**AC servo motor, 1.5 kW, for machine-tool feed axes**

**Who needs it**
- Builders of lathes and machining centres, who want it to bolt onto their existing slides and run from their existing drives.
- We sell 20,000 a year and build them on our own lines. Dedicated tooling is welcome if it pays back in two years.

**Ratings**
- 1.5 kW: 4.8 N m continuous at 3000 rpm, 42 N m for up to one second, 4000 rpm top speed.
- Three-phase drive of the 200 V class; 126 V between lines at the rated point.
- Load at the shaft's tip: 392 N radial and 490 N axial. Bearings last 10,000 h at 3000 rpm under both.
- Cogging below 0.05 N m.
- Absolute position, at least 200,000 steps a turn. Turns are still counted with the machine off, from the drive's battery.
- Horizontal axes only; it need not hold a load without power.

**What it fits**
- Mounting face 130 mm square, pilot 110 h7 and 3 mm high, four M8 socket screws on a 145 mm circle, driven from the motor's side.
- Shaft end: 1:10 taper, 16 mm at the large end, 28 mm long, starting 18 mm from the face; key 5 x 5 x 25; M10 x 1.25 tip, 12 mm long.
- Customers' cable plugs: four-pin size 18 power (1-1/8-18 UNEF) and ten-pin bayonet encoder.

**Size and mass**
- At most 180 mm behind the mounting face.
- Connectors at most 125 mm above the shaft's axis.
- At most 9.5 kg.

**Environment and service**
- 0 to 40 °C, among coolant and chips. IP67 with both plugs on, except where the shaft passes.
- The position sensor can be exchanged on site without opening the rest of the motor.

**Cost**
- Factory cost of €200 or less at full volume.

---

Z runs along the shaft from the mounting face toward the encoder. Sizes are in mm.

**1. What the loads ask**

Rated power is 4.8 N m x 314 rad/s = 1.5 kW. The peak of 42 N m is almost nine times the rated torque, so it sizes the steel, the shaft and the contacts. Heat sizes the copper.

With bearings centred at Z 14 and Z 111, the radial load at the tip (Z -58) has a lever of 72 over a span of 97. The rear bearing takes 392 x 72/97 = 291 N and the front one 683 N.

**2. Short coil ends, to stay inside 180 mm**

A distributed winding runs smoothly, but each coil spans a pole, about 38 mm at mid-slot. Its ends would stand out some 25 mm. Coils round single teeth stand out 11 mm. The difference at both ends, about 28 mm, would take this 162 mm motor to 190. I choose twelve tooth coils and eight poles.

- The core is 66 long, 122 outside, with a 78.5 bore. Teeth are 11 wide.
- Each coil has 75 turns of 0.71 mm wire, four coils in parallel per phase. At 8 A a wire carries 2 A, or 5 A/mm².
- A core of separate teeth would take more copper, but needs every joint held round. I keep one closed ring and leave a 2.3 mm lane between coils for the 2 mm winding needle. Copper then fills 51% of a coil's side.

**3. Smooth turning from two offset magnet rows**

Twelve teeth and eight poles cog 24 times a turn, every 15 degrees. Two magnet rows offset by half of that, 7.5 degrees, cancel the first order. One rotor sheet serves both rows: its key tab sits 3.75 degrees off a pole, and the second row is the first turned over.

The sixteen NdFeB magnets sit under a 0.3 mm glass-fibre band, with a 0.65 air gap. At 4000 rpm a magnet of 18.9 g pulls with about 120 N. Eight of them put 8 x 120/2π = 153 N into a band 0.3 x 33, or 15 MPa.

**4. A shaft held in front, free behind**

- The front bearing is a 6206, clamped, and takes all thrust. The rear 6204 slides in its seat, because the aluminium housing outgrows the shaft by about 0.1 over 100 K. A wave washer loads it with 146 N, and an O-ring keeps its outer ring from creeping.
- Front bearing life: P = 0.56 x 683 + 1.7 x (490 + 146) = 1.46 kN. (19.5/1.46)³ = 2,380 million turns, or 13,000 h at 3000 rpm. The rear one, at 0.56 x 291 + 2 x 146 = 455 N against a rating of 12.8 kN, lasts far longer.
- The shaft is C45. At the large end of the taper's keyway, where the whole torque passes, the largest full circle is about 12.1, so 42 N m gives 16 x 42,000/(π x 12.1³) = 121 MPa of shear. The radial load adds 392 x 37 = 14.5 N m there, or 83 MPa of bending. In the thread relief, 8.2 across, the radial load gives 392 x 12 = 4.7 N m, or 87 MPa of bending. Both reverse every turn, and the relief's corners are drawn square. Fatigue at these notches must still be worked out, and the corners rounded if it governs.
- The rotor's key tabs could carry the peak alone: 42/0.0167 = 2.5 kN on 66 x 1.5 mm is 25 MPa, where the sheet yields at about 300.

**5. A housing that leaves the M8 screws free**

Cast-iron housing parts would add about 2.4 kg to 8.3 kg and miss the mass limit, so the housing is aluminium.

A die-cast frame would need draft: 1 degree over 89 mm is 1.6 mm a side, in the bore and outside. An extrusion has none, and its die gives the cooling grooves, and screw holes that only need tapping. Cost decides for the extruded 6063 frame between two die-cast brackets.

The frame's corners are relieved to 43 from the axis with R10. That leaves 7.55 round each mounting screw: 1.05 to spare for an M8 socket head, but only 0.05 for a small 15 mm washer. If the limits of the cast corner take that up, its R10 must shrink.

The frame is shrunk onto the stator 0.2 tight. At the slackest limits, 0.15, it lets go at about 0.15/(122 x 11.5e-6) = 107 K above room temperature. Four M5 screws join each bracket. At 4 kN each and 0.15 friction on a 68 mm radius they hold 163 N m against 42.

**6. Power leads under the height limit**

Leads need 40 mm of slack so that the wired connector can lie beside the motor during fitting. Standing straight, that slack would raise the connector from 112 to 152. I coil it once round the inside of a box 22.3 high. A keyed plug goes down a well in the rear bracket to a header on the connection ring, a four-layer board that joins all the coils. No lead is soldered inside the closed motor.

**7. A position sensor that comes off whole**

A code disc straight on the motor shaft would save two bearings and a coupling, but exchanging it means aligning bare glass on site. So the encoder is a closed unit with its own spindle, driven through an Oldham disc and held by four M4 screws. An 18-bit optical disc gives 262,144 steps. Two low-power latches, not in the model yet, are to count the turns of a small magnet on the spindle, fed by the battery.

**8. Keeping coolant out**

O-rings close both frame joints, the encoder's pilot, its cover and its receptacle. Flat gaskets close the box and the power receptacle, and bonded washers seal the retainer screws. A 30 x 45 x 7 oil seal runs on the hardened shaft.

**Making, at 20,000 a year**

- Brackets, box, encoder base and cover: die-cast A380 with draft, machined only at seats, joints and holes.
- Frame: sawn from the extrusion, turned, tapped.
- Stator and rotor sheets: stamped M400-50A, 0.5 thick. The 74.4 rotor sheet fits inside the slug from the stator's bore, so it needs no steel of its own.
- Tooth insulators and slot wedges: moulded PBT-GF30. Slot liners: die-cut film, folded.
- Shaft: turned, milled, induction hardened at the seal, ground.
- Balance rings: turned 6061. Bearing retainer: stamped S355, tapped, zinc plated.
- Coupling disc: moulded PPS-GF40, slots milled to fit.
- Bought: bearings, seals, magnets, connectors, screws, encoder optics.

**Assembly**

1. Bond the stator stack; add liners, insulators and terminal pins; wind; push in the wedges; solder on the connection ring; varnish.
2. Shrink the hot frame on. Finish its rear spigot afterwards, since the fit swells that end.
3. Shrink rings and core onto the shaft; bond and band the magnets; balance.
4. Fit bearings, retainer and front bracket to the rotor, and guide it into the stator on a fixture against the magnets' pull.
5. Fit the rear bracket with washer and O-ring.
6. Plug in the power leads, screw down the earth, close the box.
7. Press in the oil seal.
8. Fit the coupling disc and the finished encoder; store its offset.
9. Test; add key, washer and nut.

For service, the encoder leaves by its four M4 screws.

**Check against the brief**

- 4.8 N m at 3000 rpm: to be tested, with its temperature. I estimate 8 A.
- 126 V at the rated point: to be tested.
- 42 N m: to be tested. The teeth saturate, so I estimate 80 A; the drive must supply that, and the power receptacle, rated 23 A without end, must bear it for the second. The copper warms by about 3 x 80² x 0.15/(0.61 x 385) = 12 K in the second.
- 4000 rpm: to be tested; about 126 x 4/3 = 168 V is needed.
- Existing drives: open. We must ask the machine builders whether theirs give 80 A and read this encoder.
- Shaft loads: not shown until the notches' fatigue is worked out. Bearing life: met, 13,000 h against 10,000.
- Cogging: to be tested; I estimate 0.02 N m.
- Position: met, 262,144 steps against 200,000. Counting turns from the battery is to be tested; its circuit is not drawn, and must be first.
- Mounting face, shaft end and plugs: met, with a 130 face, pilot 109.965 to 110 and 3 high, holes on 145; taper 16 x 28 from 18, key 5 x 5 x 25, M10 x 1.25 x 12; 1-1/8-18 four-pin and ten-pin bayonet receptacles. But an M8 washer wider than 15 does not fit.
- Length behind the face: met, 162 of 180. Connector height: met, 112.3 of 125. Mass: met, 8.3 of 9.5 kg.
- IP67 and 0 to 40 °C: to be tested. The oil seal alone guards the shaft passage.
- Sensor exchange: met. The offset must be stored again, and the coupling disc is a wearing part.
- Cost and tooling payback: not costed; prices for parts, labour and tools must settle both before release. The extruded frame, the rotor sheets from stator slugs and the single rotor sheet serve them.
- There is no brake, so the motor must not go on a vertical axis.

design.py (build123d, millimetres) builds the pieces and their assembly, and ends with product, the parts list, where each made piece names the folder of its shop programs. Its other words: bodies: what moves as one, the first standing still; joins: how the copies of a body hold; joints: a tree, each at 0 in the pose drawn; cables: drawn only; order: each copy with the way it comes from, and how far; show: about six seconds of the product at work; stands: false if it is held, hung or bolted down; mounted: what a wall, door or bench holds; in_place: wound, tied or threaded where it sits; yearly: how many are made in a year; spec: the ratings, loads, sizes and flows of such a product; drives: what moves each axis; tools: tool points with their payload; tolerances: datums, sizes and fits that matter, by piece. Part 1 of 3:

FILE: design.py
"""AC servo motor, 1.5 kW, 130 mm flange, taper shaft, absolute encoder.

Pieces on the shaft's axis have Z along it, from the mounting face toward the encoder, and Y toward the connectors.
"""
import math
from functools import cache

from build123d import *


# ---- Shop practice
STOCK = 0.5  # on cast faces that are machined
DRAFT, CORE_DRAFT, DEEP_CORE_DRAFT, CAST_R, RIB_R = 1, 4, 2.5, 1.5, 0.8
LEAD = 0.5  # lead-in chamfer
PILOT_PLAY = 0.04
PIN_TIGHT = 0.02  # pins and the key are that much wider than their seats
PITCH = {2.5: 0.45, 3: 0.5, 4: 0.7, 5: 0.8, 10: 1.25}
CLEARANCE = {2.5: 2.7, 3: 3.4, 4: 4.5, 5: 5.5}
CORD, GROOVE_W, GROOVE_DEPTH, GROOVE_LAND = 1.5, 2, 1.15, 1.1  # O-rings and their grooves

# ---- Along the axis
FLANGE_T, FRAME_FRONT, FRAME_REAR, BODY_END, ENCODER_END = 12, 17.5, 97.5, 124, 162
CORE_FRONT, CORE_LENGTH = 29, 66  # each stack is gauged to within half a sheet
CORE_REAR = CORE_FRONT + CORE_LENGTH

# ---- Mounting face: 130 flange, pilot 110 h7, four M8 bolts on 145
FLANGE, FLANGE_CORNERS, FLANGE_R, BOLT_CIRCLE, BOLT_HOLE = 130, 165, 3, 145, 9
PILOT_D, PILOT_H = 109.98, 3
AXIS_HEIGHT = FLANGE / 2

# ---- Frame
RELIEF, RELIEF_R, EDGE_R = 43, 10, 1.5  # 7.55 of room round each bolt: an ISO 4762 M8 head on its ISO 7092 washer
SIDE_GROOVE_AT, SIDE_GROOVE_W, SIDE_GROOVE_DEPTH = 26, 8, 4
FIN_GROOVE_FIRST, FIN_GROOVE_PITCH, FIN_GROOVE_W, FIN_GROOVES, FIN_ROOT_D = 9.2, 5.8, 3, 4, 131
TIE_AT = (58.5, 34.5)  # bracket screws, repeated at each quarter turn
LOBE_AT = (58.5, -34)  # ports in the other four lobes; two take the dowels
TIE_SCREW, TIE_THREAD = 5, 14
EXTRUDED_BORE, STATOR_D, SPIGOT_D, SPIGOT_L = 115, 122, 126.5, 4.4
DOWEL_D, DOWEL_L, DOWEL_HOLE, DOWEL_CORE, DOWEL_PLAY = 6, 10, 5.5, 5.6, 0.2  # tight in the frame, free in the brackets
# The frame is shrunk on at 220 C, and its slackest fit grips up to 125 C. One pin clocks the stator, and bears no torque
STATOR_TIGHT, STATOR_PIN_AT, STATOR_PIN_D, STATOR_PIN_L = 0.2, (59.6, 0), 2.5, 24

# ---- Front bracket
NOTCH_W, NOTCH_FLOOR = 13.4, 8
EAR_SINK_AT, EAR_SINK_D, EAR_SINK_DEPTH = (60.3, 46), 3, 6.5  # the solid ears would cast porous: two sinks in the back of each
WEB_D, WEB_FACE, WEB_GROOVE_W, WEB_GROOVE_DEPTH = 89, -2.5, 1.5, 1
POCKET_INNER, POCKET_OUTER, POCKET_FLOOR, POCKET_R, POCKET_DRAFT, THIN_RIB, SPOKE_W = 24.5, 41.7, 3, 3, 6, 1.6, 17.5
DEEP_INNER, DEEP_FLOOR = 35, 8.5
RETAINER_CIRCLE, RETAINER_SCREW, RETAINER_HOLE, RETAINER_SEAT, RETAINER_NOTCH = 77, 4, 4.3, 2.8, 11
SEAL_D, SEAL_W, SEAL_BACKING = 45, 7, 42
HOLLOW, FRONT_FLOOR, FRONT_RING, FRONT_WEB, FRONT_RIB_TOP, FRONT_HUB, HUB_FACE = 62.9, 3.5, 46.5, 11, 10.5, 35, 21.7
FRONT_BOSS, NOTCH_WALL, RIB_T, EAR_CORE_AT, EAR_CORE_L, EAR_CORE_W = 9.4, 2.2, 3, (56, -39.8), 7.5, 3.4

# ---- Bearings: bore, outside, width, inner ring
FRONT_BEARING, FRONT_BEARING_Z = (30, 62, 16, 40), 6
REAR_BEARING, REAR_BEARING_Z = (20, 47, 14, 28.6), 104
SMALL_BEARING, SMALL_BEARING_Z = (8, 16, 5, 10.6), 129
JOURNAL_TIGHT = 0.01  # k5
FLOAT_PLAY, CREEP_GROOVE_Z = 0.02, 110  # G7: the rear outer ring slides down to -20 C, and a greased O-ring round it keeps it from creeping when hot
WAVES, WAVE_BORE, WAVE_D, WAVE_T, WAVE_FREE = 4, 39.4, 46.4, 0.5, 3.2  # 122 N/mm: 146 N and 1060 MPa in its gap of 2
BOND_GAP, PRELOAD_GAP = 0.02, 0.5  # the encoder's bearings stand apart, and are bonded under their preload
RETAINER_T, RETAINER_BORE, RETAINER_D, RETAINER_EAR = 4, 55, 80, 4.7  # 1 N m on each screw: 4.8 kN on the outer ring
RETAINER_Z = FRONT_BEARING_Z + FRONT_BEARING[2]
CLIP_T, CLIP_GROOVE_D, CLIP_GROOVE_W = 1.5, 28.6, 1.6  # DIN 471, 30 x 1.5

# ---- Rear bracket
TOWER_X, TOWER_W, TOWER_TOP, TOWER_STEP = -13.5, 59, 69, 0.3
REAR_FLOOR, REAR_HUB, REAR_HUB_FACE, REAR_RIB_TOP, REAR_BOSS, REAR_BOSS_TOP = 120, 27.5, 102.5, 113, 8.5, 111
WELL_W, WELL_L, LEDGE_W, LEDGE_Y, LEDGE_DEPTH = 30, 15, 8.5, 64.5, 10  # way for the power plug, central between the box screws, and the earth's ledge
TOWER_POCKET_X, TOWER_POCKET_W, TOWER_POCKET_L, TOWER_POCKET_Y = -36, 7, 11, 62.5
EARTH_AT, EARTH_SCREW, LUG_T, LUG_REACH, LUG_H = (-24, 113.5), 4, 0.8, 6.2, 4
ENCODER_PILOT, ENCODER_THREAD = 32.5, 9.6

# ---- Shaft: 1:10 taper from 16, key 5 x 5 x 25, tip M10 x 1.25
TIP, TAPER_SMALL_Z, TAPER_LARGE_Z, TAPER_D, TAPER, TIP_THREAD = -58, -46, -18, 16, 0.1, 10
TIP_RELIEF_D, TIP_RELIEF_W, NECK_R, NECK_Z = 8.2, 2.15, 10, -15.3
KEY, KEY_L, KEY_FLOOR, KEY_ANGLE = 5, 25, 4.3, 163
CENTRE_D, CENTRE_ANGLE = 4, 60
REAR_CENTRE_D = 3.35  # the second centre for grinding, in the tongue
CORE_SEAT, CORE_TIGHT, CORE_KEY_FLOOR, COLLAR_D, COLLAR_L, SHOULDER_D = 35, 0.05, 15.5, 39, 2, 26
STUB_D, STUB_Z, TONGUE_Z, TONGUE_T, TONGUE_L, TONGUE_LEAD = 10, 118, 119.5, 5, 3, 0.4

# ---- Stator: 12 tooth coils
TEETH, STATOR_SHEET, STATOR_BORE = 12, 0.5, 78.5
TOOTH_W, SHOE_BACK, SHOE_TIP, YOKE_FACE, SLOT_MOUTH, SLOT_R, PIN_NOTCH = 11, 42.7, 41, 54, 3, 0.25, 2.6
STATOR_SHEETS = round(CORE_LENGTH / STATOR_SHEET)
LINER_T, CUFF = 0.25, 2.5  # one unbroken liner a slot; its cuffs stand out of the core by the creepage to earth
SADDLE_R, CHEEK_T, CHEEK_H, CHEEK_R, TAB_DEPTH, TAB_REACH, WALL = 1, 1.5, 12, 57, 2.5, 9, 1.5
PEG_AT, PEG_D, PEG_PLAY, PEG_L = (55.4, 0), 2, 0.1, 3.2  # one peg of each insulator stands in the core, the other in the connection ring
NEEDLE_LANE = 2.4  # left between two coils for the winder's needle of 2; the wedge's blade then parts the phases there
WEDGE_W, WEDGE_BACK, WEDGE_T, WEDGE_TIP, WEDGE_L, WEDGE_NOSE = 6.4, 42.9, 1.6, 55.2, 70, 3
TURNS, WIRE_D, COIL_INNER, COIL_OUTER = 75, 0.71, 44, 53.6  # a coil's side has 58.6 mm2: 51% of it is copper, 63% with the enamel
TERMINAL_AT, TERMINAL_D, TERMINAL_TIGHT, TERMINAL_Z, TERMINAL_L, WRAP_Z, WRAP_TURNS, WRAP_ROOM = (PEG_AT[0], 4), 1, 0.05, 3, 11.5, 7.5, 3, 4.4
RING_Z, RING_D, RING_BORE, BOARD_T, TERMINAL_HOLE = CORE_REAR + CHEEK_H, 116, 64, 1.6, 1.3
HEADER_AT, HEADER_PITCH, HEADER_PIN, HEADER_HOLE, HEADER_AXIS = (-11, 38), 5, 1.5, 1.8, 4  # it looks up the tower's well
HEADER_MOUTH, POWER_PLUG_NOSE, POWER_PLUG_BACK, LEAD_D = 14, 6, 30, 2

# ---- Rotor: 8 poles in two skewed rows
POLES, SKEW, ROTOR_SHEET, ROTOR_D, MAGNET_SEAT, TAB_W, TAB_TIP = 8, 7.5, STATOR_SHEET, 74.4, 34.3, 4.9, 15.8
MAGNET_W, MAGNET_T, MAGNET_EDGE, MAGNET_CROWN, MAGNET_L, BAND_T = 24, 4, 1.4, 16, 32.5, 0.3  # the skew cancels the cogging's first order, the crown's width its second
ROW_L = CORE_LENGTH / 2
ROW_SHEETS = round(ROW_L / ROTOR_SHEET)
BALANCE_D, BALANCE_T, BALANCE_HUB, BALANCE_HUB_L, BALANCE_TIGHT = 71, 1.2, 52, 5, 0.08  # its rim runs inside the tips of the retainer screws; still 0.04 tight at 120 C
STACK_FLOAT = 1.2  # the front ring is shrunk home on the stack, whatever its length, and its nose stays clear of the front bearing
BALANCE_L = CORE_FRONT - RETAINER_Z - STACK_FLOAT

# ---- Connector box and power receptacle: MIL-C-5015 shell 18, holes 27 apart, thread 1-1/8-18 UNEF
POWER_Z, BOX_W, BOX_H, BOX_R, BOX_SKIRT = 102.3, 36.2, 22.3, 1.5, 3.3
FOOT_FRONT, FOOT_REAR, FOOT_W, FOOT_SEAT, FOOT_H = 98.3, 123.7, 58, 3.3, 5.3
STEP_W, STEP_H, COVE_R, BACK_STEP_H, PRY_W, PRY_H, PRY_DEPTH = 42, 7.4, 2, 10, 9.5, 1.3, 1
BOX_SCREW, BOX_SCREW_Z, BOX_SCREW_X, BOX_SCREW_ROOM, BOX_THREAD = 3, (102.2, 120.4), 25.3, 3.9, 4.8
BOX_ROOM, BOX_FLOOR, GASKET_WEB, GASKET_T, GASKET_RECESS = 29.6, 2.8, 3, 1.5, 1.2
BOX_PEG_D, BOX_PEG_L = 5.5, 2.5  # it enters the tower's pocket, so that the box seats one way round only
WELL_Z = sum(BOX_SCREW_Z) / 2
POWER_FLANGE, POWER_FLANGE_T, POWER_HOLES, POWER_SCREW, POWER_THREAD = 35, 2, 27, 3, 5.5
POWER_GASKET_T, POWER_GASKET_GAP, POWER_GASKET_BORE = 1, 0.8, 24.5
SHELL_D, SHELL_H, SHELL_PITCH, SHELL_BORE, POWER_PINS, POWER_CUPS = 28.6, 20.2, 25.4 / 18, 23.8, 7.2, 12

# ---- Encoder
OCTAGON, OCTAGON_CLIP, BASE_T, EAR_T = 83, 99, 7, 7.5
CUP_D, CUP_R, CUP_WALL, PAD_W, PAD_Y, PAD_BLEND = 79.5, 2.5, 3.2, 25, 42, 4
MOUNT_R, MOUNT_ANGLE, MOUNT_SCREW, COVER_ANGLE, COVER_SCREW, COVER_SEAT, COVER_NOTCH = 45, 55, 4, 39, 3, 4, 8.5
SINK_AT, SINK_W, SINK_DEPTH = (8.7, 29.5), 3.3, 3
SIGNAL_Z, SIGNAL_FLANGE, SIGNAL_FLANGE_T, SIGNAL_HOLES, SIGNAL_SCREW, BARREL_D, BARREL_H = 150.6, 22, 1.6, 16.6, 2.5, 16, 8.5
SIGNAL_BORE, SIGNAL_CUPS, SIGNAL_THREAD, SIGNAL_PITCH, SIGNAL_ROWS = 13.5, 12, 4.5, 2.4, 2.6
COVER_Z = BODY_END + BASE_T
COVER_SPIGOT, BASE_PILOT_L, BASE_FLOOR, BASE_HOLLOW = 73.5, 3.9, 127.5, 33.3
COUPLING_ROOM, TUBE_D, TUBE_TOP, TUBE_LIP = 22, 24, 140.5, 14
POST_R, POST_D, POST_ANGLES, BOARD_SCREW, BOARD_THREAD = 27.5, 6.5, (30, 150, 270), 2.5, 5.5
GUARD_R, GUARD_T, GUARD_GAP, BASE_PRY_DEPTH = 24.5, 1.8, 0.5, 2
TRACK_R, TRACK_ANGLE, LED_BOSS, LED_SLOT = 18.5, 210, 9.5, 3.2
LED_D, LED_L, LED_FLANGE, LED_FLANGE_T, LED_LEGS, LED_PLAY = 4.7, 6, 5.4, 0.4, 2.54, 0.1  # TO-46
TURN_MAGNET_D, TURN_MAGNET_T, TURN_MAGNET_DEPTH, TURN_MAGNET_PLAY = 6, 2.5, 2, 0.05  # two latches on the board count turns from it
COUPLING_D, COUPLING_BORE, COUPLING_WEB, COUPLING_PLAY, COUPLING_TIGHT = 12.5, 4, 1.5, 0.4, 0.02  # greased; free along the axis, without backlash
COUPLING_PILOT, FUNNEL_W, FUNNEL_L, SPINDLE_TONGUE_T, SPINDLE_TONGUE_L = 10.2, 0.7, 1.2, 2.5, 4  # the funnel turns the spindle in from 15 degrees off
HUB_D, HUB_Z, HUB_T, DISC_D, DISC_BORE, DISC_T, DISC_GAP, MASK_T = 22, 141, 1.5, 46, 12, 1, 0.5, 0.5
BOARD_Z, BOARD_D, BOARD_FLAT, BOARD_NOTCH = 146, 68, 26, 4
SOCKET_AT, LED_SOCKET_R, SOCKET_PITCH, SOCKET_H, PLUG_BACK = (0, -9), 16, 1.25, 4.2, 5.1
SHAFT_END, COUPLING_Z, DISC_Z = TONGUE_Z + TONGUE_L, STUB_Z + COUPLING_PLAY, HUB_Z + HUB_T
SHAFT_SLOT = SHAFT_END - STUB_Z
COUPLING_L = SHAFT_SLOT + COUPLING_WEB + SPINDLE_TONGUE_L
SPINDLE_TIP = COUPLING_Z + COUPLING_L + COUPLING_PLAY - SPINDLE_TONGUE_L
LED_Z = TUBE_TOP - LED_L + 1

# ---- Limits of fits, under and over the size as drawn
PILOT_LIMITS, JOURNAL_LIMITS, FLOAT_LIMITS = [-0.015, 0.02], [-0.008, 0.001], [-0.011, 0.014]  # 110 h7; 30 and 20 k5; 47 G7
STATOR_LIMITS, ROTOR_LIMITS, FLANK_LIMIT = [-0.04, 0.07], [-0.035, 0.035], 0.015  # the coupling disc is picked to suit its two tongues

LOCK_WASHER = {2.5: (2.6, 5.1, 0.6), 3: (3.1, 5.6, 0.8), 4: (4.1, 7, 1.2), 5: (5.1, 8.8, 1.6)}  # bore, outside, thickness
SEAL_WASHER, PLAIN_WASHER = (4.5, 7, 1), (4.3, 8, 0.8)
O_RINGS = {"frame": 124, "pilot": 30, "cover": 71, "bearing": 47, "signal": 14}  # bores; each is squeezed by 23%
SIGNAL_RING_SEAT = O_RINGS["signal"] + 2 * CORD + 0.25  # counterbore under the receptacle's flange
UP = (Align.CENTER, Align.CENTER, Align.MIN)
DOWN = (Align.CENTER, Align.CENTER, Align.MAX)
CUT = Mode.SUBTRACT


def slope(angle):
    return math.tan(math.radians(angle))


def polar(r, angle):
    return r * math.cos(math.radians(angle)), r * math.sin(math.radians(angle))


def quarters(x, y):
    return [(x, y), (-y, x), (-x, -y), (y, -x)]


TIES = quarters(*TIE_AT)
LOBES = quarters(*LOBE_AT)
FRONT_DOWEL, REAR_DOWEL = DOWELS = [(*LOBES[0], FRAME_FRONT), (*LOBES[2], FRAME_REAR)]
EAR_SINKS = quarters(*EAR_SINK_AT) + quarters(*EAR_SINK_AT[::-1])
BOLTS = quarters(*polar(BOLT_CIRCLE / 2, 45))
RETAINER_HOLES = quarters(*polar(RETAINER_CIRCLE / 2, 45))
MOUNT_HOLES = quarters(*polar(MOUNT_R, MOUNT_ANGLE))
COVER_HOLES = quarters(*polar(MOUNT_R, COVER_ANGLE))
POSTS = [polar(POST_R, a) for a in POST_ANGLES]
TRACK_AT = polar(TRACK_R, TRACK_ANGLE)
BOX_HOLES = [(z - POWER_Z, side * BOX_SCREW_X) for z in BOX_SCREW_Z for side in (-1, 1)]
TOWER_HOLES = [(TOWER_X + y, POWER_Z + x) for x, y in BOX_HOLES]
RECEPTACLE_HOLES = quarters(POWER_HOLES / 2, POWER_HOLES / 2)
SIGNAL_SCREWS = quarters(SIGNAL_HOLES / 2, SIGNAL_HOLES / 2)
TOOTH_ANGLES = [360 * k / TEETH for k in range(TEETH)]
SLOT_ANGLES = [a + 180 / TEETH for a in TOOTH_ANGLES]
PEGS = [polar(PEG_AT[0], a) for a in TOOTH_ANGLES]
TOOTH_TERMINALS = [(TERMINAL_AT[0], side * TERMINAL_AT[1]) for side in (-1, 1)]
TERMINALS = [polar(math.hypot(x, y), a + math.degrees(math.atan2(y, x))) for a in TOOTH_ANGLES for x, y in TOOTH_TERMINALS]
HEADER_PINS = [(HEADER_AT[0] + k * HEADER_PITCH, HEADER_AT[1]) for k in (1, 0, -1)]  # U, V, W


def level(z):
    return Plane.XY.offset(z)


def topside(y):
    """The plane at height y, looking up: its x is the motor's Z, its y the motor's X."""
    return Plane((0, y, 0), x_dir=(0, 0, 1), z_dir=(0, 1, 0))


def half_section(*points):
    """A closed outline of (radius, z), to be revolved about Z; a third number rounds that corner."""
    with BuildSketch(Plane.XZ) as section:
        Polygon(*[p[:2] for p in points], align=None)
        for r, z, radius in (p for p in points if len(p) == 3):
            fillet(section.vertices().sort_by_distance((r, z))[0], radius)
    return section.sketch


def ring_section(r0, r1, z0, z1):
    return half_section((r0, z0), (r1, z0), (r1, z1), (r0, z1))


def drill_depth(d, thread):
    """Full-diameter depth of the core hole under a blind thread."""
    return thread + 2 * PITCH[d]


@cache
def blind_hole(d, depth, core=None, core_depth=None):
    """A hole down from z = 0 that ends in the drill's point; with a core, a tapped one."""
    r, floor = (core or d) / 2, core_depth or depth
    steps = [(d / 2, -depth), (r, -depth)] if core else []
    with BuildPart() as hole:
        revolve(half_section((0, 0), (d / 2, 0), *steps, (r, -floor), (0, -floor - r / slope(59))), Axis.Z)
    return hole.part


def tapped_hole(d, thread):
    return blind_hole(d, thread, d - PITCH[d], drill_depth(d, thread))


def spigot(bore, root, tip):
    """A spigot's profile from its tip to its root."""
    r, way = (bore - PILOT_PLAY) / 2, math.copysign(1, root - tip)
    return [(r - LEAD, tip), (r, tip + way * LEAD), (r, root)]


def cast_spigot(bore, root, tip):
    """Its section as cast, with stock, draft and a round root."""
    r, under = bore / 2 + STOCK, root - math.copysign(1, tip - root)
    return half_section((0, tip), (r - 0.1, tip), (r + 0.1, root, 0.6), (r + 1.2, root), (r + 1.2, under), (0, under))


def ring_groove(bore, root, tip):
    """Floor radius and both flanks of the O-ring groove in that spigot."""
    way = math.copysign(1, tip - root)
    return (bore / 2 - GROOVE_DEPTH, *sorted(root + way * z for z in (GROOVE_LAND, GROOVE_LAND + GROOVE_W)))


def recess(face, way):
    """A bracket's seat for the frame's spigot, from its mouth inward."""
    r, depth = SPIGOT_D / 2, SPIGOT_L + 0.3
    return [(r + 0.4, face), (r, face + way * 0.8), (r, face + way * depth), (r - 0.8, face + way * (depth + 0.8))]


def creases(part, z0, z1):
    """The edges between these heights at which two faces meet at an angle."""
    def normals(edge):
        return [face.normal_at(edge @ 0.5) for face in part.faces() if any(edge.is_same(e) for e in face.edges())]
    return [edge for edge in part.edges() if z0 - 0.01 < edge.center().Z < z1 + 0.01 for n in [normals(edge)] if n[0].dot(n[-1]) < 0.95]


def body_outline(z, tower=0):
    """The square with relieved corners that frame and brackets share; tower: the height of the lead tower."""
    with BuildSketch(level(z)) as outline:
        Rectangle(FLANGE, FLANGE)
        with Locations(*quarters(2 * RELIEF, 2 * RELIEF)):
            RectangleRounded(2 * RELIEF, 2 * RELIEF, RELIEF_R, mode=CUT)
        if tower:
            with Locations((TOWER_X, 0)):
                Rectangle(TOWER_W, tower, align=(Align.CENTER, Align.MIN))
        fillet([v for v in outline.vertices() if sorted((round(abs(v.X), 3), round(abs(v.Y), 3))) == [RELIEF, FLANGE / 2]], EDGE_R)
    return outline.sketch


def octagon(z):
    with BuildSketch(level(z)) as outline:
        Rectangle(OCTAGON, OCTAGON)
        Rectangle(OCTAGON_CLIP, OCTAGON_CLIP, rotation=45, mode=Mode.INTERSECT)
        fillet(outline.vertices(), 2)
    return outline.sketch


# ======== Housing

FRONT_NOSE = [(PILOT_D / 2 - LEAD, -PILOT_H), (PILOT_D / 2, LEAD - PILOT_H), (PILOT_D / 2, 0)]
FRONT_RECESS = recess(FRAME_FRONT, -1)
SEAL_BACK = SEAL_W - PILOT_H
SEAL_SEAT = [(SEAL_D / 2 + LEAD, WEB_FACE), (SEAL_D / 2, WEB_FACE + LEAD), (SEAL_D / 2, SEAL_BACK), (SEAL_BACKING / 2, SEAL_BACK)]
FRONT_SEAT = [(FRONT_BEARING[1] / 2 + LEAD, HUB_FACE), (FRONT_BEARING[1] / 2, HUB_FACE - LEAD), (FRONT_BEARING[1] / 2, FRONT_BEARING_Z),
              (RETAINER_BORE / 2, FRONT_BEARING_Z), (RETAINER_BORE / 2, FRONT_BEARING_Z - LEAD), (SEAL_BACKING / 2, FRONT_BEARING_Z - LEAD), (SEAL_BACKING / 2, SEAL_BACK)]


@cache
def front_pocket():
    """One of eight, between a thin rib along X and a spoke: shallow over the bearing's hub, deep outside it."""
    with BuildPart() as pocket:
        with BuildSketch(level(WEB_FACE)) as outline:
            Polygon((0, 0), (FLANGE, 0), (FLANGE, FLANGE), align=None)
            Circle(POCKET_OUTER, mode=Mode.INTERSECT)
            Circle(POCKET_INNER, mode=CUT)
            Rectangle(FLANGE, THIN_RIB, mode=CUT)
            Rectangle(FLANGE, SPOKE_W, rotation=45, mode=CUT)
            fillet(outline.vertices(), POCKET_R)
        extrude(amount=DEEP_FLOOR - WEB_FACE, dir=(0, 0, 1), taper=POCKET_DRAFT)
        with BuildSketch(Plane.XZ) as hub:
            Polygon((0, POCKET_FLOOR), (DEEP_INNER - 0.6, POCKET_FLOOR), (DEEP_INNER, DEEP_FLOOR), (0, DEEP_FLOOR), align=None)
            fillet(hub.vertices().group_by(Axis.Y)[0].sort_by(Axis.X)[-1], 1.5)
        revolve(axis=Axis.Z, mode=CUT)
        fillet(creases(pocket.part, POCKET_FLOOR, DEEP_FLOOR), 1.2)
    return pocket.part


@cache
def front_hollow():
    """Room for the coil ends round the bearing hub, with ribs and bosses"""
    back, top, core = FRAME_FRONT + STOCK, HUB_FACE + STOCK, slope(DEEP_CORE_DRAFT)
    with BuildPart() as room:
        revolve(half_section((FRONT_HUB, top), (FRONT_HUB + core * (top - FRONT_WEB), FRONT_WEB, CAST_R), (FRONT_RING, FRONT_WEB), (FRONT_RING + core * (FRONT_WEB - FRONT_FLOOR), FRONT_FLOOR, CAST_R),
                             (HOLLOW - core * (back - FRONT_FLOOR), FRONT_FLOOR, CAST_R), (HOLLOW + core * (top - back), top)), Axis.Z)
        with BuildSketch(level(FRONT_FLOOR - 1)):
            with PolarLocations((FRONT_RING + HOLLOW) / 2, 8):
                Rectangle(HOLLOW - FRONT_RING + 2, RIB_T + 0.5)
        extrude(amount=FRONT_RIB_TOP - FRONT_FLOOR + 1, taper=DEEP_CORE_DRAFT, mode=CUT)
        with Locations(*[(x, y, FRONT_FLOOR - 1) for x, y in TIES]):
            Cone(NOTCH_W / 2 + NOTCH_WALL + 0.4, NOTCH_W / 2 + NOTCH_WALL, FRONT_RIB_TOP - FRONT_FLOOR + 1, align=UP, mode=CUT)
        with BuildSketch(level(FRONT_WEB)):
            with PolarLocations(RETAINER_CIRCLE / 2 - FRONT_BOSS / 2, 4, 45):
                SlotCenterToCenter(FRONT_BOSS, FRONT_BOSS)
        extrude(amount=top - FRONT_WEB, taper=DEEP_CORE_DRAFT, mode=CUT)
        fillet(creases(room.part, FRONT_FLOOR, FRONT_FLOOR), RIB_R)
    return room.part


@cache
def front_casting():
    back, top = FRAME_FRONT + STOCK, HUB_FACE + STOCK
    with BuildPart() as casting:
        with BuildSketch(level(FLANGE_T)) as flange:
            Rectangle(FLANGE, FLANGE)
            Circle(FLANGE_CORNERS / 2, mode=Mode.INTERSECT)
            fillet(flange.vertices(), FLANGE_R)
        extrude(amount=-FLANGE_T - STOCK, taper=DRAFT)
        extrude(body_outline(FLANGE_T), back - FLANGE_T, taper=DRAFT)
        revolve(half_section((0, WEB_FACE), (WEB_D / 2, WEB_FACE), (WEB_D / 2 + 0.4, -PILOT_H - STOCK), (PILOT_D / 2 + STOCK, -PILOT_H - STOCK),
                             (PILOT_D / 2 + STOCK + 0.2, -STOCK, 0.6), (PILOT_D / 2 + 2, -STOCK), (PILOT_D / 2 + 2, 0), (FRONT_RING, 0), (FRONT_RING, top), (0, top)), Axis.Z)
        add(front_hollow(), mode=CUT)
        # Cored seats of bearing and oil seal
        seat, seal = FRONT_BEARING[1] / 2 - 0.3, SEAL_D / 2 - 0.3
        revolve(half_section((0, top), (seat, top), (seat - 0.5, FRONT_BEARING_Z + 0.3, 0.6), (SEAL_BACKING / 2 - STOCK, FRONT_BEARING_Z), (SEAL_BACKING / 2 - STOCK - 0.2, SEAL_BACK - STOCK),
                             (seal - 0.4, SEAL_BACK - STOCK, 0.6), (seal, WEB_FACE), (0, WEB_FACE)), Axis.Z, mode=CUT)
        # Groove between the web and the pilot
        rim, floor = WEB_D / 2, WEB_FACE + WEB_GROOVE_DEPTH
        revolve(half_section((rim - WEB_GROOVE_W, WEB_FACE), (rim, WEB_FACE), (rim - 0.2, floor), (rim - WEB_GROOVE_W + 0.5, floor)), Axis.Z, mode=CUT)
        # Pockets, deeper outside the bearing's hub
        with PolarLocations(0, 4):
            add([front_pocket(), front_pocket().mirror(Plane.XZ)], mode=CUT)
        # Notches for the heads of retainer and bracket screws
        with BuildSketch(level(-PILOT_H - STOCK)) as notches:
            with PolarLocations(RETAINER_CIRCLE / 2 + RETAINER_NOTCH / 2, 4, 45):
                SlotCenterToCenter(RETAINER_NOTCH, RETAINER_NOTCH)
            Circle(WEB_D / 2 - 0.1, mode=Mode.INTERSECT)
            fillet([v for v in notches.vertices() if math.hypot(v.X, v.Y) > WEB_D / 2 - 1], 1)
        extrude(amount=RETAINER_SEAT + PILOT_H + STOCK, taper=CORE_DRAFT, mode=CUT)
        with BuildSketch(level(-STOCK)):
            with PolarLocations(0, 4):
                with Locations((TIE_AT[0] + NOTCH_W / 2, TIE_AT[1])):
                    SlotCenterToCenter(NOTCH_W, NOTCH_W)
        extrude(amount=NOTCH_FLOOR + STOCK, taper=DEEP_CORE_DRAFT, mode=CUT)
        # The mounting holes stay as cast
        with Locations(*[(x, y, -STOCK) for x, y in BOLTS]):
            Cone(BOLT_HOLE / 2 + slope(DEEP_CORE_DRAFT) * (FLANGE_T + STOCK), BOLT_HOLE / 2, FLANGE_T + STOCK, align=UP, mode=CUT)
        with Locations(*[(x, y, FLANGE_T) for x, y in EAR_SINKS]):
            Cone(EAR_SINK_D / 2 - slope(CORE_DRAFT) * EAR_SINK_DEPTH, EAR_SINK_D / 2, EAR_SINK_DEPTH, align=DOWN, mode=CUT)
        # Screw holes, drilled to size afterwards, and the cores that lighten the lobes
        for places, d, seat, middle, end in ((TIES, CLEARANCE[TIE_SCREW], NOTCH_FLOOR, FLANGE_T, back), (RETAINER_HOLES, RETAINER_HOLE, RETAINER_SEAT, FLANGE_T, top)):
            with Locations(*[(x, y, middle) for x, y in places]):
                Cone(d / 2 - 0.7, d / 2 - 0.25, end - middle, align=UP, mode=CUT)
                Cone(d / 2 - 0.25, d / 2 - 0.7, middle - seat, align=DOWN, mode=CUT)
        with Locations(*[(x, y, FRONT_FLOOR) for x, y in LOBES]):
            Cone(DOWEL_CORE / 2 - 0.7, DOWEL_CORE / 2 - 0.1, back - FRONT_FLOOR, align=UP, mode=CUT)
        with BuildSketch(level(back)):
            with PolarLocations(0, 4):
                with Locations(EAR_CORE_AT):
                    SlotOverall(EAR_CORE_L, EAR_CORE_W)
        extrude(amount=FRONT_FLOOR + 3 - back, taper=DEEP_CORE_DRAFT, mode=CUT)
    return casting.part


def make_front_bracket():
    with BuildPart() as bracket:
        add(front_casting())
        revolve(half_section((0, -PILOT_H), *FRONT_NOSE, (FLANGE, 0), (FLANGE, -10), (0, -10)), Axis.Z, mode=CUT)
        revolve(half_section((0, HUB_FACE), (FRONT_RING, HUB_FACE), (FRONT_RING, FRONT_RECESS[-1][1]), *FRONT_RECESS[::-1], (FLANGE, FRAME_FRONT), (FLANGE, 30), (0, 30)), Axis.Z, mode=CUT)
        revolve(half_section((0, HUB_FACE), *FRONT_SEAT, *SEAL_SEAT[-2::-1], (0, WEB_FACE)), Axis.Z, mode=CUT)
        for places, d in ((TIES, CLEARANCE[TIE_SCREW]), (RETAINER_HOLES, RETAINER_HOLE)):
            with Locations(*places):
                Cylinder(d / 2, HUB_FACE, align=UP, mode=CUT)
        with Locations(FRONT_DOWEL):
            add(blind_hole(DOWEL_D + DOWEL_PLAY, DOWEL_HOLE), mode=CUT)
    return bracket.part


FRONT_TIP, REAR_TIP = FRAME_FRONT - SPIGOT_L, FRAME_REAR + SPIGOT_L
FRAME_ENDS = [(FRAME_FRONT, FRONT_TIP), (FRAME_REAR, REAR_TIP)]  # root and tip of each spigot
FRAME_BORE = [(STATOR_D / 2 + 0.3, REAR_TIP), (STATOR_D / 2, REAR_TIP - 0.6), (STATOR_D / 2, CORE_FRONT), (EXTRUDED_BORE / 2 - 0.5, CORE_FRONT)]


def frame_profile():
    """The extruded section."""
    with BuildSketch() as fins:
        with Locations(*[(side * (FIN_GROOVE_FIRST + k * FIN_GROOVE_PITCH), 0) for k in range(FIN_GROOVES) for side in (-1, 1)]):
            Rectangle(FIN_GROOVE_W, FLANGE + 2)
        Circle(FIN_ROOT_D / 2, mode=CUT)
    with BuildSketch() as profile:
        add(body_outline(0))
        add(fins.sketch, mode=CUT)
        with GridLocations(FLANGE, 2 * SIDE_GROOVE_AT, 2, 2):
            RectangleRounded(2 * SIDE_GROOVE_DEPTH, SIDE_GROOVE_W, 0.5, mode=CUT)
        Circle(EXTRUDED_BORE / 2, mode=CUT)
        with Locations(*TIES):
            Circle((TIE_SCREW - PITCH[TIE_SCREW]) / 2, mode=CUT)
        with Locations(*LOBES):
            Circle(DOWEL_CORE / 2, mode=CUT)
    return profile.sketch


def make_frame():
    # The shrink fit swells the frame's rear end, so the spigot there gets its last cut and its groove with the stator in
    with BuildPart() as frame:
        extrude(level(FRONT_TIP) * frame_profile(), REAR_TIP - FRONT_TIP, dir=(0, 0, 1))
        revolve(half_section((0, REAR_TIP), *FRAME_BORE, (0, CORE_FRONT)), Axis.Z, mode=CUT)
        with Locations((*STATOR_PIN_AT, FRONT_TIP)):
            Cylinder((STATOR_PIN_D - PIN_TIGHT) / 2, CORE_FRONT - FRONT_TIP, align=UP, mode=CUT)
        for (z, tip), dowel, flip in zip(FRAME_ENDS, DOWELS, (180, 0)):
            floor, *flanks = ring_groove(SPIGOT_D, z, tip)
            revolve(half_section(*spigot(SPIGOT_D, z, tip), (FLANGE, z), (FLANGE, tip)), Axis.Z, mode=CUT)
            revolve(ring_section(floor, SPIGOT_D / 2, *flanks), Axis.Z, mode=CUT)
            with Locations(*[Location((x, y, z), (flip, 0, 0)) for x, y in TIES]):
                Cylinder(TIE_SCREW / 2, TIE_THREAD, align=DOWN, mode=CUT)
            with Locations(Location(dowel, (flip, 0, 0))):
                add(blind_hole(DOWEL_D - PIN_TIGHT, DOWEL_HOLE, DOWEL_D - 0.2, DOWEL_HOLE + 1), mode=CUT)
    return frame.part


REAR_RECESS = recess(FRAME_REAR, 1)
REAR_SEAT_R = (REAR_BEARING[1] + FLOAT_PLAY) / 2
CREEP_GROOVE = (REAR_BEARING[1] / 2 + GROOVE_DEPTH, CREEP_GROOVE_Z, CREEP_GROOVE_Z + GROOVE_W)
REAR_SEAT = [(REAR_SEAT_R + LEAD, REAR_HUB_FACE), (REAR_SEAT_R, REAR_HUB_FACE + LEAD), (REAR_SEAT_R, REAR_FLOOR),
             (ENCODER_PILOT / 2, REAR_FLOOR), (ENCODER_PILOT / 2, BODY_END - 2 * LEAD), (ENCODER_PILOT / 2 + LEAD, BODY_END)]


@cache
def rear_hollow():
    """The room round the rear bearing's hub."""
    front, core = FRAME_REAR - STOCK, slope(DEEP_CORE_DRAFT)
    with BuildPart() as room:
        revolve(half_section((0, front), (HOLLOW, front), (HOLLOW - core * (REAR_FLOOR - front), REAR_FLOOR), (REAR_HUB + core * (REAR_FLOOR - REAR_HUB_FACE), REAR_FLOOR),
                             (REAR_HUB, REAR_HUB_FACE), (0, REAR_HUB_FACE)), Axis.Z)
        fillet(room.edges().filter_by(GeomType.CIRCLE).group_by(Axis.Z)[-1], CAST_R)
        # Ribs, with bosses for the encoder's screws
        with BuildSketch(level(REAR_FLOOR + 1)):
            with PolarLocations((REAR_HUB + HOLLOW) / 2 - 0.5, 4, MOUNT_ANGLE):
                Rectangle(HOLLOW - REAR_HUB + 2, RIB_T + 0.5)
        extrude(amount=REAR_RIB_TOP - REAR_FLOOR - 1, taper=DEEP_CORE_DRAFT, mode=CUT)
        with Locations(*[(x, y, REAR_BOSS_TOP) for x, y in MOUNT_HOLES]):
            Cone(REAR_BOSS / 2, REAR_BOSS / 2 + core * (REAR_FLOOR - REAR_BOSS_TOP), REAR_FLOOR - REAR_BOSS_TOP, align=UP, mode=CUT)
        fillet(creases(room.part, REAR_FLOOR, REAR_FLOOR), RIB_R)
    return room.part


@cache
def lead_well():
    """The way up through the tower, with a ledge for the earth screw."""
    top, narrower = TOWER_TOP + 2 * STOCK, 0.3
    with BuildPart() as well:
        with BuildSketch(topside(top)):
            with Locations((WELL_Z, TOWER_X)):
                RectangleRounded(WELL_L, WELL_W, 2.5)
        extrude(amount=LEDGE_Y - top, taper=DEEP_CORE_DRAFT)
        with BuildSketch(topside(LEDGE_Y)):
            with Locations((WELL_Z, TOWER_X + LEDGE_W / 2 - narrower)):
                RectangleRounded(WELL_L - 2 * narrower, WELL_W - LEDGE_W, 2.2)
        extrude(amount=-LEDGE_DEPTH, taper=DEEP_CORE_DRAFT)
    return well.part


@cache
def tower_pocket():
    """It keeps the walls of the tower's corner even, under the foot of the box."""
    top = TOWER_TOP + 2 * STOCK
    with BuildPart() as pocket:
        with BuildSketch(topside(top)):
            with Locations((WELL_Z, TOWER_POCKET_X)):
                RectangleRounded(TOWER_POCKET_L, TOWER_POCKET_W, 2)
        extrude(amount=TOWER_POCKET_Y - top, taper=CORE_DRAFT)
    return pocket.part


@cache
def rear_casting():
    face, back = FRAME_REAR - STOCK, BODY_END + STOCK
    with BuildPart() as casting:
        extrude(body_outline(face, TOWER_TOP + 2 * STOCK), back - face, taper=DRAFT)
        with Locations((0, FLANGE / 2, BODY_END - TOWER_STEP)):  # the tower's back stays as cast, a step under the turned face
            Box(FLANGE, FLANGE, 2 * STOCK, align=(Align.CENTER, Align.MIN, Align.MIN), mode=CUT)
        add(rear_hollow(), mode=CUT)
        add([lead_well(), tower_pocket()], mode=CUT)
        # Cored bearing seat, screw holes and lobes
        seat, pilot = REAR_BEARING[1] / 2 - 0.3, ENCODER_PILOT / 2 - 0.3
        revolve(half_section((0, REAR_HUB_FACE), (seat, REAR_HUB_FACE), (seat - 0.5, REAR_FLOOR - STOCK, 0.6), (pilot - 0.4, REAR_FLOOR - STOCK), (pilot, back), (0, back)), Axis.Z, mode=CUT)
        with Locations(*[(x, y, (face + back) / 2) for x, y in TIES]):
            Cone(1.8, 2.45, (back - face) / 2, align=UP, mode=CUT)
            Cone(2.45, 1.8, (back - face) / 2, align=DOWN, mode=CUT)
        with Locations(*[(x, y, face) for x, y in LOBES]):
            Cone(DOWEL_CORE / 2 - 0.1, DOWEL_CORE / 2 - 0.8, REAR_FLOOR - face, align=UP, mode=CUT)
    return casting.part


def make_rear_bracket():
    with BuildPart() as bracket:
        add(rear_casting())
        revolve(half_section((HOLLOW - 2, 90), (HOLLOW - 2, REAR_RECESS[-1][1]), *REAR_RECESS[::-1], (FLANGE, FRAME_REAR), (FLANGE, 90)), Axis.Z, mode=CUT)
        revolve(half_section((0, REAR_HUB_FACE), *REAR_SEAT, (FLANGE, BODY_END), (FLANGE, 130), (0, 130)), Axis.Z, mode=CUT)
        revolve(ring_section(REAR_BEARING[1] / 2, *CREEP_GROOVE), Axis.Z, mode=CUT)
        split(bisect_by=topside(TOWER_TOP), keep=Keep.BOTTOM)
        with Locations(*[(x, y, FRAME_REAR) for x, y in TIES]):
            Cylinder(CLEARANCE[TIE_SCREW] / 2, BODY_END - FRAME_REAR, align=UP, mode=CUT)
        with Locations(Location(REAR_DOWEL, (180, 0, 0))):
            add(blind_hole(DOWEL_D + DOWEL_PLAY, DOWEL_HOLE), mode=CUT)
        with Locations(*[(x, y, BODY_END) for x, y in MOUNT_HOLES]):
            add(tapped_hole(MOUNT_SCREW, ENCODER_THREAD), mode=CUT)
        with Locations(*[Location((x, TOWER_TOP, z), (-90, 0, 0)) for x, z in TOWER_HOLES]):
            Cylinder(BOX_SCREW / 2, BOX_THREAD, align=DOWN, mode=CUT)
            Cylinder((BOX_SCREW - PITCH[BOX_SCREW]) / 2, drill_depth(BOX_SCREW, BOX_THREAD), align=DOWN, mode=CUT)
        with Locations(Location((EARTH_AT[0], LEDGE_Y, EARTH_AT[1]), (-90, 0, 0))):
            Cylinder(EARTH_SCREW / 2, LEDGE_DEPTH + 3, align=DOWN, mode=CUT)
    return bracket.part


# The box has Z upward from the tower's top, X toward the encoder, and its origin under the receptacle.
WINDOW_AT = WELL_Z - POWER_Z
FOOT_L, FOOT_AT = FOOT_REAR - FOOT_FRONT, (FOOT_FRONT + FOOT_REAR) / 2 - POWER_Z


@cache
def box_casting():
    top = BOX_H + STOCK
    with BuildPart() as back_step:
        with BuildSketch():
            with Locations((FOOT_AT, 0)):
                RectangleRounded(FOOT_L, BOX_W - 0.4, 2)
        extrude(amount=BACK_STEP_H, taper=DRAFT)
        fillet(back_step.edges().group_by(Axis.Z)[-1], CAST_R)
    with BuildPart() as casting:
        with BuildSketch():
            RectangleRounded(BOX_W, BOX_W, BOX_R)
        extrude(amount=top, taper=DRAFT)
        # The block hangs down over the frame, ahead of the tower
        with BuildSketch():
            RectangleRounded(BOX_W, BOX_W, BOX_R)
            with Locations((FRAME_REAR - POWER_Z - 0.3, 0)):
                Rectangle(BOX_W, 2 * BOX_W, align=(Align.MIN, Align.CENTER), mode=CUT)
        extrude(amount=-BOX_SKIRT, taper=CORE_DRAFT)
        # Stepped foot
        between = BOX_SCREW_Z[1] - BOX_SCREW_Z[0] - 2 * BOX_SCREW_ROOM
        for length, width, height in ((FOOT_L, FOOT_W, FOOT_SEAT), (FOOT_L, STEP_W, STEP_H)):
            with BuildSketch():
                with Locations((FOOT_AT, 0)):
                    RectangleRounded(length, width, 1)
            extrude(amount=height, taper=DRAFT)
        add(back_step.part)
        with Locations((WINDOW_AT, TOWER_POCKET_X - TOWER_X)):
            Cone(BOX_PEG_D / 2 - LEAD, BOX_PEG_D / 2, BOX_PEG_L, align=DOWN)
        with BuildSketch():
            with Locations((WINDOW_AT, 0)):
                Rectangle(between, FOOT_W)
        extrude(amount=FOOT_H, taper=DRAFT)
        with BuildSketch(Plane.YZ.offset(FOOT_AT)):
            with Locations((0, STEP_H)):
                Rectangle(BOX_W + 2 * COVE_R - 1, COVE_R, align=(Align.CENTER, Align.MIN))
            with Locations(*[(side * (BOX_W / 2 + COVE_R - 0.5), STEP_H + COVE_R) for side in (-1, 1)]):
                Circle(COVE_R, mode=CUT)
        extrude(amount=FOOT_L / 2 - 0.5, both=True)
        # Slots for prying it off
        with BuildSketch():
            with GridLocations(0, FOOT_W, 1, 2):
                with Locations((FOOT_AT, 0)):
                    Rectangle(PRY_W, 2 * PRY_DEPTH)
        extrude(amount=PRY_H, taper=CORE_DRAFT, mode=CUT)
        with BuildSketch(level(-BOX_SKIRT)):
            with Locations((-BOX_W / 2, 0)):
                Rectangle(2 * PRY_DEPTH, PRY_W)
        extrude(amount=PRY_H, taper=CORE_DRAFT, mode=CUT)
        # Room for the leads, the gasket's recess and the window in it
        with BuildSketch(level(top)):
            Circle(BOX_ROOM / 2)
        extrude(amount=BOX_FLOOR - top, taper=2, mode=CUT)
        for rim, radius, height in ((GASKET_WEB + 0.3, 3, GASKET_RECESS), (0.2, 1.5, BOX_FLOOR)):
            with BuildSketch():
                with Locations((WINDOW_AT, 0)):
                    RectangleRounded(WELL_L + 2 * rim, WELL_W + 2 * rim, radius)
            extrude(amount=height, taper=CORE_DRAFT, mode=CUT)
    return casting.part


def make_connector_box():
    with BuildPart() as box:
        add(box_casting())
        split(bisect_by=level(BOX_H), keep=Keep.BOTTOM)
        with Locations(*BOX_HOLES):
            Cylinder(CLEARANCE[BOX_SCREW] / 2, FOOT_SEAT, align=UP, mode=CUT)
        with Locations(*[(x, y, BOX_H) for x, y in RECEPTACLE_HOLES]):
            add(tapped_hole(POWER_SCREW, POWER_THREAD), mode=CUT)
    return box.part


def make_box_gasket():
    with BuildPart() as gasket:
        with BuildSketch():
            RectangleRounded(WELL_L + 2 * GASKET_WEB, WELL_W + 2 * GASKET_WEB, 1 + GASKET_WEB)
            RectangleRounded(WELL_L, WELL_W, 1, mode=CUT)
        extrude(amount=GASKET_T)
    return gasket.part


def retainer_outline():
    with BuildSketch() as outline:
        Circle(RETAINER_D / 2)
        with PolarLocations(RETAINER_CIRCLE / 2 - RETAINER_EAR, 4, 45):
            SlotCenterToCenter(2 * RETAINER_EAR, 2 * RETAINER_EAR)
        fillet([v for v in outline.vertices() if abs(math.hypot(v.X, v.Y) - RETAINER_D / 2) < 0.01 and abs(v.Y) > 1], RETAINER_T)
        Circle(RETAINER_BORE / 2, mode=CUT)
    return outline.sketch


def make_bearing_retainer():
    with BuildPart() as retainer:
        extrude(retainer_outline(), RETAINER_T)
        with Locations(*RETAINER_HOLES):
            Cylinder(RETAINER_SCREW / 2, RETAINER_T, align=UP, mode=CUT)
    return retainer.part


# ======== Stator

HALF_SLOT = 180 / TEETH
LINED_TOOTH, SADDLE_H, CHEEK_FRONT = TOOTH_W + 2 * LINER_T, CUFF + SADDLE_R, COIL_INNER - CHEEK_T


def slot_corners():
    """One slot, lying along +X between two teeth, from its mouth in the bore round and back."""
    def on_tooth(along, across):
        return polar(math.hypot(along, across), HALF_SLOT - math.degrees(math.atan2(across, along)))
    side = [(STATOR_BORE / 2 - 1, SLOT_MOUTH / 2), (SHOE_TIP, SLOT_MOUTH / 2), on_tooth(SHOE_BACK, TOOTH_W / 2), on_tooth(YOKE_FACE, TOOTH_W / 2)]
    return [*[(x, -y) for x, y in side], (YOKE_FACE / math.cos(math.radians(HALF_SLOT)), 0), *side[::-1]]

def make_stator_lamination():
    with BuildSketch() as slot:
        Polygon(*slot_corners(), align=None)
        fillet(slot.vertices(), SLOT_R)
    with BuildPart() as lamination:
        with BuildSketch():
            Circle((STATOR_D + STATOR_TIGHT) / 2)
            Circle(STATOR_BORE / 2, mode=CUT)
            with PolarLocations(0, TEETH, HALF_SLOT):
                add(slot.sketch, mode=CUT)
            with PolarLocations((STATOR_PIN_AT[0] + STATOR_D / 2) / 2, TEETH):
                SlotCenterToCenter(STATOR_D / 2 - STATOR_PIN_AT[0], PIN_NOTCH, mode=CUT)
            with Locations(*PEGS):
                Circle((PEG_D + PEG_PLAY) / 2, mode=CUT)
        extrude(amount=STATOR_SHEET)
    return lamination.part


def make_slot_liner():
    """One folded sheet from shoe tip to shoe tip; z = 0 at the middle of the core."""
    with BuildPart() as liner:
        with BuildSketch():
            with BuildLine():
                FilletPolyline(*slot_corners()[1:-1], radius=2 * LINER_T)
                offset(amount=LINER_T, side=Side.LEFT)
            make_face()
        extrude(amount=CORE_LENGTH / 2 + CUFF, both=True)
    return liner.part


def wedge_seat(across):
    """Where the lined back of a shoe lies, at that distance from the slot's middle."""
    (x1, y1), (x0, y0) = slot_corners()[-3:-1]
    rise = (x1 - x0) / (y1 - y0)
    return x0 + rise * (across - y0) + LINER_T * math.hypot(1, rise)


def make_slot_wedge():
    """Its head shuts the slot's mouth, its blade parts the two coils. Z is the radius, X lies along the core."""
    head, blade, parting = WEDGE_W / 2, WEDGE_T / 2, wedge_seat(WEDGE_W / 2)
    half = [(SLOT_MOUTH / 2, wedge_seat(SLOT_MOUTH / 2)), (head, parting), (head - 0.05, WEDGE_BACK), (blade, WEDGE_BACK), (blade - slope(DRAFT) * (WEDGE_TIP - WEDGE_BACK), WEDGE_TIP)]
    nose = [(WEDGE_L / 2 - 1.5, SHOE_TIP), (WEDGE_L / 2, parting), (WEDGE_L / 2, WEDGE_BACK), (WEDGE_L / 2 - WEDGE_NOSE, WEDGE_TIP)]
    with BuildPart() as wedge:
        with BuildSketch(Plane.YZ) as section:
            Polygon(*half, *[(-y, z) for y, z in half[::-1]], align=None)
            fillet([v for v in section.vertices() if abs(abs(v.X) - blade) < 0.01], 0.4)
        extrude(amount=WEDGE_L / 2, both=True)
        with BuildSketch(Plane.XZ):
            Polygon(*nose, *[(-x, z) for x, z in nose[::-1]], align=None)
        extrude(amount=WEDGE_W, both=True, mode=Mode.INTERSECT)
    return wedge.part


def half_width(along):
    """How far a coil or its insulator may reach from its tooth's middle and leave the needle its lane."""
    return along * slope(HALF_SLOT) - NEEDLE_LANE / 2


def make_tooth_insulator():
    """End cap of a tooth, between the cuffs of two liners: X along the tooth, z = 0 on the core's end face."""
    flank, tab = TOOTH_W / 2, LINED_TOOTH / 2 + 0.05
    with BuildSketch(level(CUFF)) as outer_cheek:
        Circle(CHEEK_R)
        with Locations((YOKE_FACE, 0)):
            Rectangle(CHEEK_R, 2 * half_width(YOKE_FACE), align=(Align.MIN, Align.CENTER), mode=Mode.INTERSECT)
    with BuildPart() as insulator:
        # Cheeks, and the saddle between them that the wire bends over
        extrude(outer_cheek.sketch, CHEEK_H - CUFF, taper=DRAFT)
        extrude(outer_cheek.sketch, -CUFF)
        with BuildSketch(level(CUFF)):
            Polygon(*[(along, side * half_width(along)) for along, side in ((CHEEK_FRONT, -1), (COIL_INNER, -1), (COIL_INNER, 1), (CHEEK_FRONT, 1))], align=None)
        extrude(amount=CHEEK_H - CUFF, taper=DRAFT)
        with BuildSketch(Plane.YZ.offset(COIL_INNER - LEAD)) as saddle:
            Rectangle(TOOTH_W, SADDLE_H, align=(Align.CENTER, Align.MIN))
            fillet(saddle.vertices().group_by(Axis.Y)[-1], SADDLE_R)
        extrude(amount=YOKE_FACE - COIL_INNER + 2 * LEAD)
        with Locations((COIL_INNER, 0, CUFF)):  # way for the cuffs, and for the steel round the tabs
            with GridLocations(0, TOOTH_W, 1, 2):
                Box(2 * WALL, 2, CUFF, align=DOWN, mode=CUT)
        with BuildSketch():
            with Locations((COIL_INNER + 2 * WALL, 0)):
                RectangleRounded(YOKE_FACE - COIL_INNER - 2 * WALL - LEAD, 2 * (flank - WALL), 1, align=(Align.MIN, Align.CENTER))
        extrude(amount=SADDLE_H - WALL, taper=CORE_DRAFT, mode=CUT)
        # Two tabs reach into the slots behind the shoes; pegs for core and connection ring
        with BuildSketch(level(CUFF)):
            Polygon((SHOE_BACK + LINER_T, tab), (COIL_INNER, tab), (COIL_INNER, TAB_REACH), (CHEEK_FRONT, TAB_REACH), (CHEEK_FRONT, tab + 0.7), align=None)
            mirror(about=Plane.XZ)
        extrude(amount=-CUFF - TAB_DEPTH, dir=(0, 0, 1), taper=DRAFT)
        with Locations(Location((*PEG_AT, 0), (180, 0, 0)), Location((*PEG_AT, CHEEK_H))):
            add(peg())
        # Notches in which the wire is wrapped round the terminal pins
        with BuildSketch(level(CHEEK_H)):
            with Locations(*TOOTH_TERMINALS):
                Rectangle(2 * WRAP_ROOM, WRAP_ROOM)
        extrude(amount=WRAP_Z - CHEEK_H, taper=2 * DRAFT, mode=CUT)
        with Locations(*[(x, y, TERMINAL_Z) for x, y in TOOTH_TERMINALS]):
            Cylinder((TERMINAL_D - TERMINAL_TIGHT) / 2, WRAP_Z, align=UP, mode=CUT)
    return insulator.part


def peg():
    with BuildPart() as pointed:
        revolve(half_section((0, 0), (PEG_D / 2, 0), (PEG_D / 2, BOARD_T), (PEG_D / 2 - LEAD, PEG_L), (0, PEG_L)), Axis.Z)
    return pointed.part


def make_coil():
    """The turns round one tooth, z = 0 at the middle of the core; the winder wraps both ends of the wire round the terminal pins."""
    length, wrap = CORE_LENGTH + 2 * SADDLE_H, CORE_LENGTH / 2 + WRAP_Z
    with BuildPart() as coil:
        for along in (COIL_INNER, COIL_OUTER):
            build = half_width(along) - LINED_TOOTH / 2
            with BuildSketch(Plane.YZ.offset(along)):
                RectangleRounded(LINED_TOOTH + 2 * build, length + 2 * build, SADDLE_R + build)
        loft(ruled=True)
        with BuildSketch(Plane.YZ.offset(COIL_INNER)):
            RectangleRounded(LINED_TOOTH, length, SADDLE_R)
        extrude(amount=COIL_OUTER - COIL_INNER, mode=CUT)
        with Locations(*[(x, y, wrap) for x, y in TOOTH_TERMINALS]):
            Cylinder(TERMINAL_D / 2 + WIRE_D, WRAP_TURNS * WIRE_D, align=UP)
            with Locations(Location((0, 0, WIRE_D), (0, -90, 0))):
                Cylinder(WIRE_D / 2, TERMINAL_AT[0] - COIL_OUTER + 1, align=UP)
            Cylinder(TERMINAL_D / 2, WRAP_TURNS * WIRE_D, align=UP, mode=CUT)
    return coil.part


def make_connection_ring():
    with BuildPart() as board:
        with BuildSketch():
            Circle(RING_D / 2)
            Circle(RING_BORE / 2, mode=CUT)
            with Locations(*TERMINALS):
                Circle(TERMINAL_HOLE / 2, mode=CUT)
            with Locations(*PEGS):
                Circle((PEG_D + PEG_PLAY) / 2, mode=CUT)
            with Locations(*HEADER_PINS):
                Circle(HEADER_HOLE / 2, mode=CUT)
        extrude(amount=BOARD_T)
    return board.part


# ======== Rotor

TAPER_SMALL_D = TAPER_D - TAPER * (TAPER_LARGE_Z - TAPER_SMALL_Z)
NECK_END = NECK_Z + math.sqrt(NECK_R**2 - (NECK_R + (TAPER_D - FRONT_BEARING[0]) / 2) ** 2)
COLLAR_Z = CORE_REAR + BALANCE_L
CENTRE_DEPTH, REAR_CENTRE_DEPTH = [d / 2 / slope(CENTRE_ANGLE / 2) for d in (CENTRE_D, REAR_CENTRE_D)]


def shaft_front(stock=0):
    """(radius, z) from the tip to the collar; a third number is the radius of the arc that ends there. stock: left for grinding."""
    journal, seat = (FRONT_BEARING[0] + JOURNAL_TIGHT) / 2 + stock, (CORE_SEAT + CORE_TIGHT) / 2 + stock
    return [(TIP_THREAD / 2 - 1, TIP), (TIP_THREAD / 2, TIP + 1), (TIP_THREAD / 2, TAPER_SMALL_Z), (TAPER_SMALL_D / 2 + stock, TAPER_SMALL_Z), (TAPER_D / 2 + stock, TAPER_LARGE_Z),
            (TAPER_D / 2 + stock, NECK_Z), (journal, NECK_END, NECK_R), (journal, RETAINER_Z), (seat - stock - LEAD, RETAINER_Z), (seat, RETAINER_Z + 2 * (LEAD + stock)), (seat, COLLAR_Z),
            (COLLAR_D / 2, COLLAR_Z), (COLLAR_D / 2, COLLAR_Z + COLLAR_L)]


def shaft_rear(stock=0):
    """From the rear end to the collar."""
    journal = (REAR_BEARING[0] + JOURNAL_TIGHT) / 2 + stock
    return [(STUB_D / 2 - LEAD, SHAFT_END), (STUB_D / 2, SHAFT_END - LEAD), (STUB_D / 2, STUB_Z), (journal - stock - LEAD, STUB_Z), (journal, STUB_Z - LEAD - stock), (journal, REAR_BEARING_Z),
            (SHOULDER_D / 2, REAR_BEARING_Z), (SHOULDER_D / 2, COLLAR_Z + COLLAR_L), (COLLAR_D / 2, COLLAR_Z + COLLAR_L)]


def tongue_flats(thickness, root, tip):
    """What the mill takes off both sides of a tongue that lies along X, with the lead-in at its tip."""
    flank, lead = thickness / 2, math.copysign(TONGUE_LEAD, root - tip)
    with BuildPart() as flats:
        with BuildSketch(Plane.YZ):
            Polygon((flank - TONGUE_LEAD, tip), (flank, tip + lead), (flank, root), (STUB_D, root), (STUB_D, tip), align=None)
        extrude(amount=STUB_D, both=True)
        mirror(about=Plane.XZ)
    return flats.part


def make_shaft():
    """The keyways lie toward +X."""
    front, rear = shaft_front(), shaft_rear()
    neck = next(k for k, point in enumerate(front) if len(point) == 3)
    with BuildPart() as shaft:
        with BuildSketch(Plane.XZ):
            with BuildLine():
                Polyline(front[neck][:2], *front[neck + 1:], *rear[-2::-1], (REAR_CENTRE_D / 2, SHAFT_END), (0, SHAFT_END - REAR_CENTRE_DEPTH),
                         (0, TIP + CENTRE_DEPTH), (CENTRE_D / 2, TIP), *front[:neck])
                RadiusArc(front[neck - 1], front[neck][:2], NECK_R)
            make_face()
        revolve(axis=Axis.Z)
        revolve(ring_section(TIP_RELIEF_D / 2, TIP_THREAD, TAPER_SMALL_Z - TIP_RELIEF_W, TAPER_SMALL_Z), Axis.Z, mode=CUT)
        revolve(ring_section(CLIP_GROOVE_D / 2, CORE_SEAT, FRONT_BEARING_Z - CLIP_GROOVE_W, FRONT_BEARING_Z), Axis.Z, mode=CUT)
        for floor, start, end in ((KEY_FLOOR, TAPER_SMALL_Z + 0.5, TAPER_SMALL_Z + KEY_L), (CORE_KEY_FLOOR, RETAINER_Z, CORE_REAR)):
            with BuildSketch(Plane.YZ.offset(floor)):
                with Locations((0, (start + end) / 2)):
                    SlotCenterToCenter(end - start, KEY - PIN_TIGHT, rotation=90)
            extrude(amount=KEY, mode=CUT)
        # Tongue that drives the encoder
        add(tongue_flats(TONGUE_T, TONGUE_Z, SHAFT_END), mode=CUT)
    return shaft.part


def rotor_outline():
    """The key tab lies toward +X, half the skew off a pole: the second row is the first turned over."""
    with BuildSketch() as outline:
        Circle(ROTOR_D / 2)
        with PolarLocations(MAGNET_SEAT + MAGNET_T, POLES, SKEW / 2):
            Rectangle(2 * MAGNET_T, MAGNET_W + 0.1, mode=CUT)
        Circle(CORE_SEAT / 2, mode=CUT)
        with Locations((TAB_TIP, 0)):
            Rectangle(TAB_W, TAB_W, align=(Align.MIN, Align.CENTER))
    return outline.sketch


def make_rotor_lamination():
    with BuildPart() as lamination:
        extrude(rotor_outline(), ROTOR_SHEET)
    return lamination.part
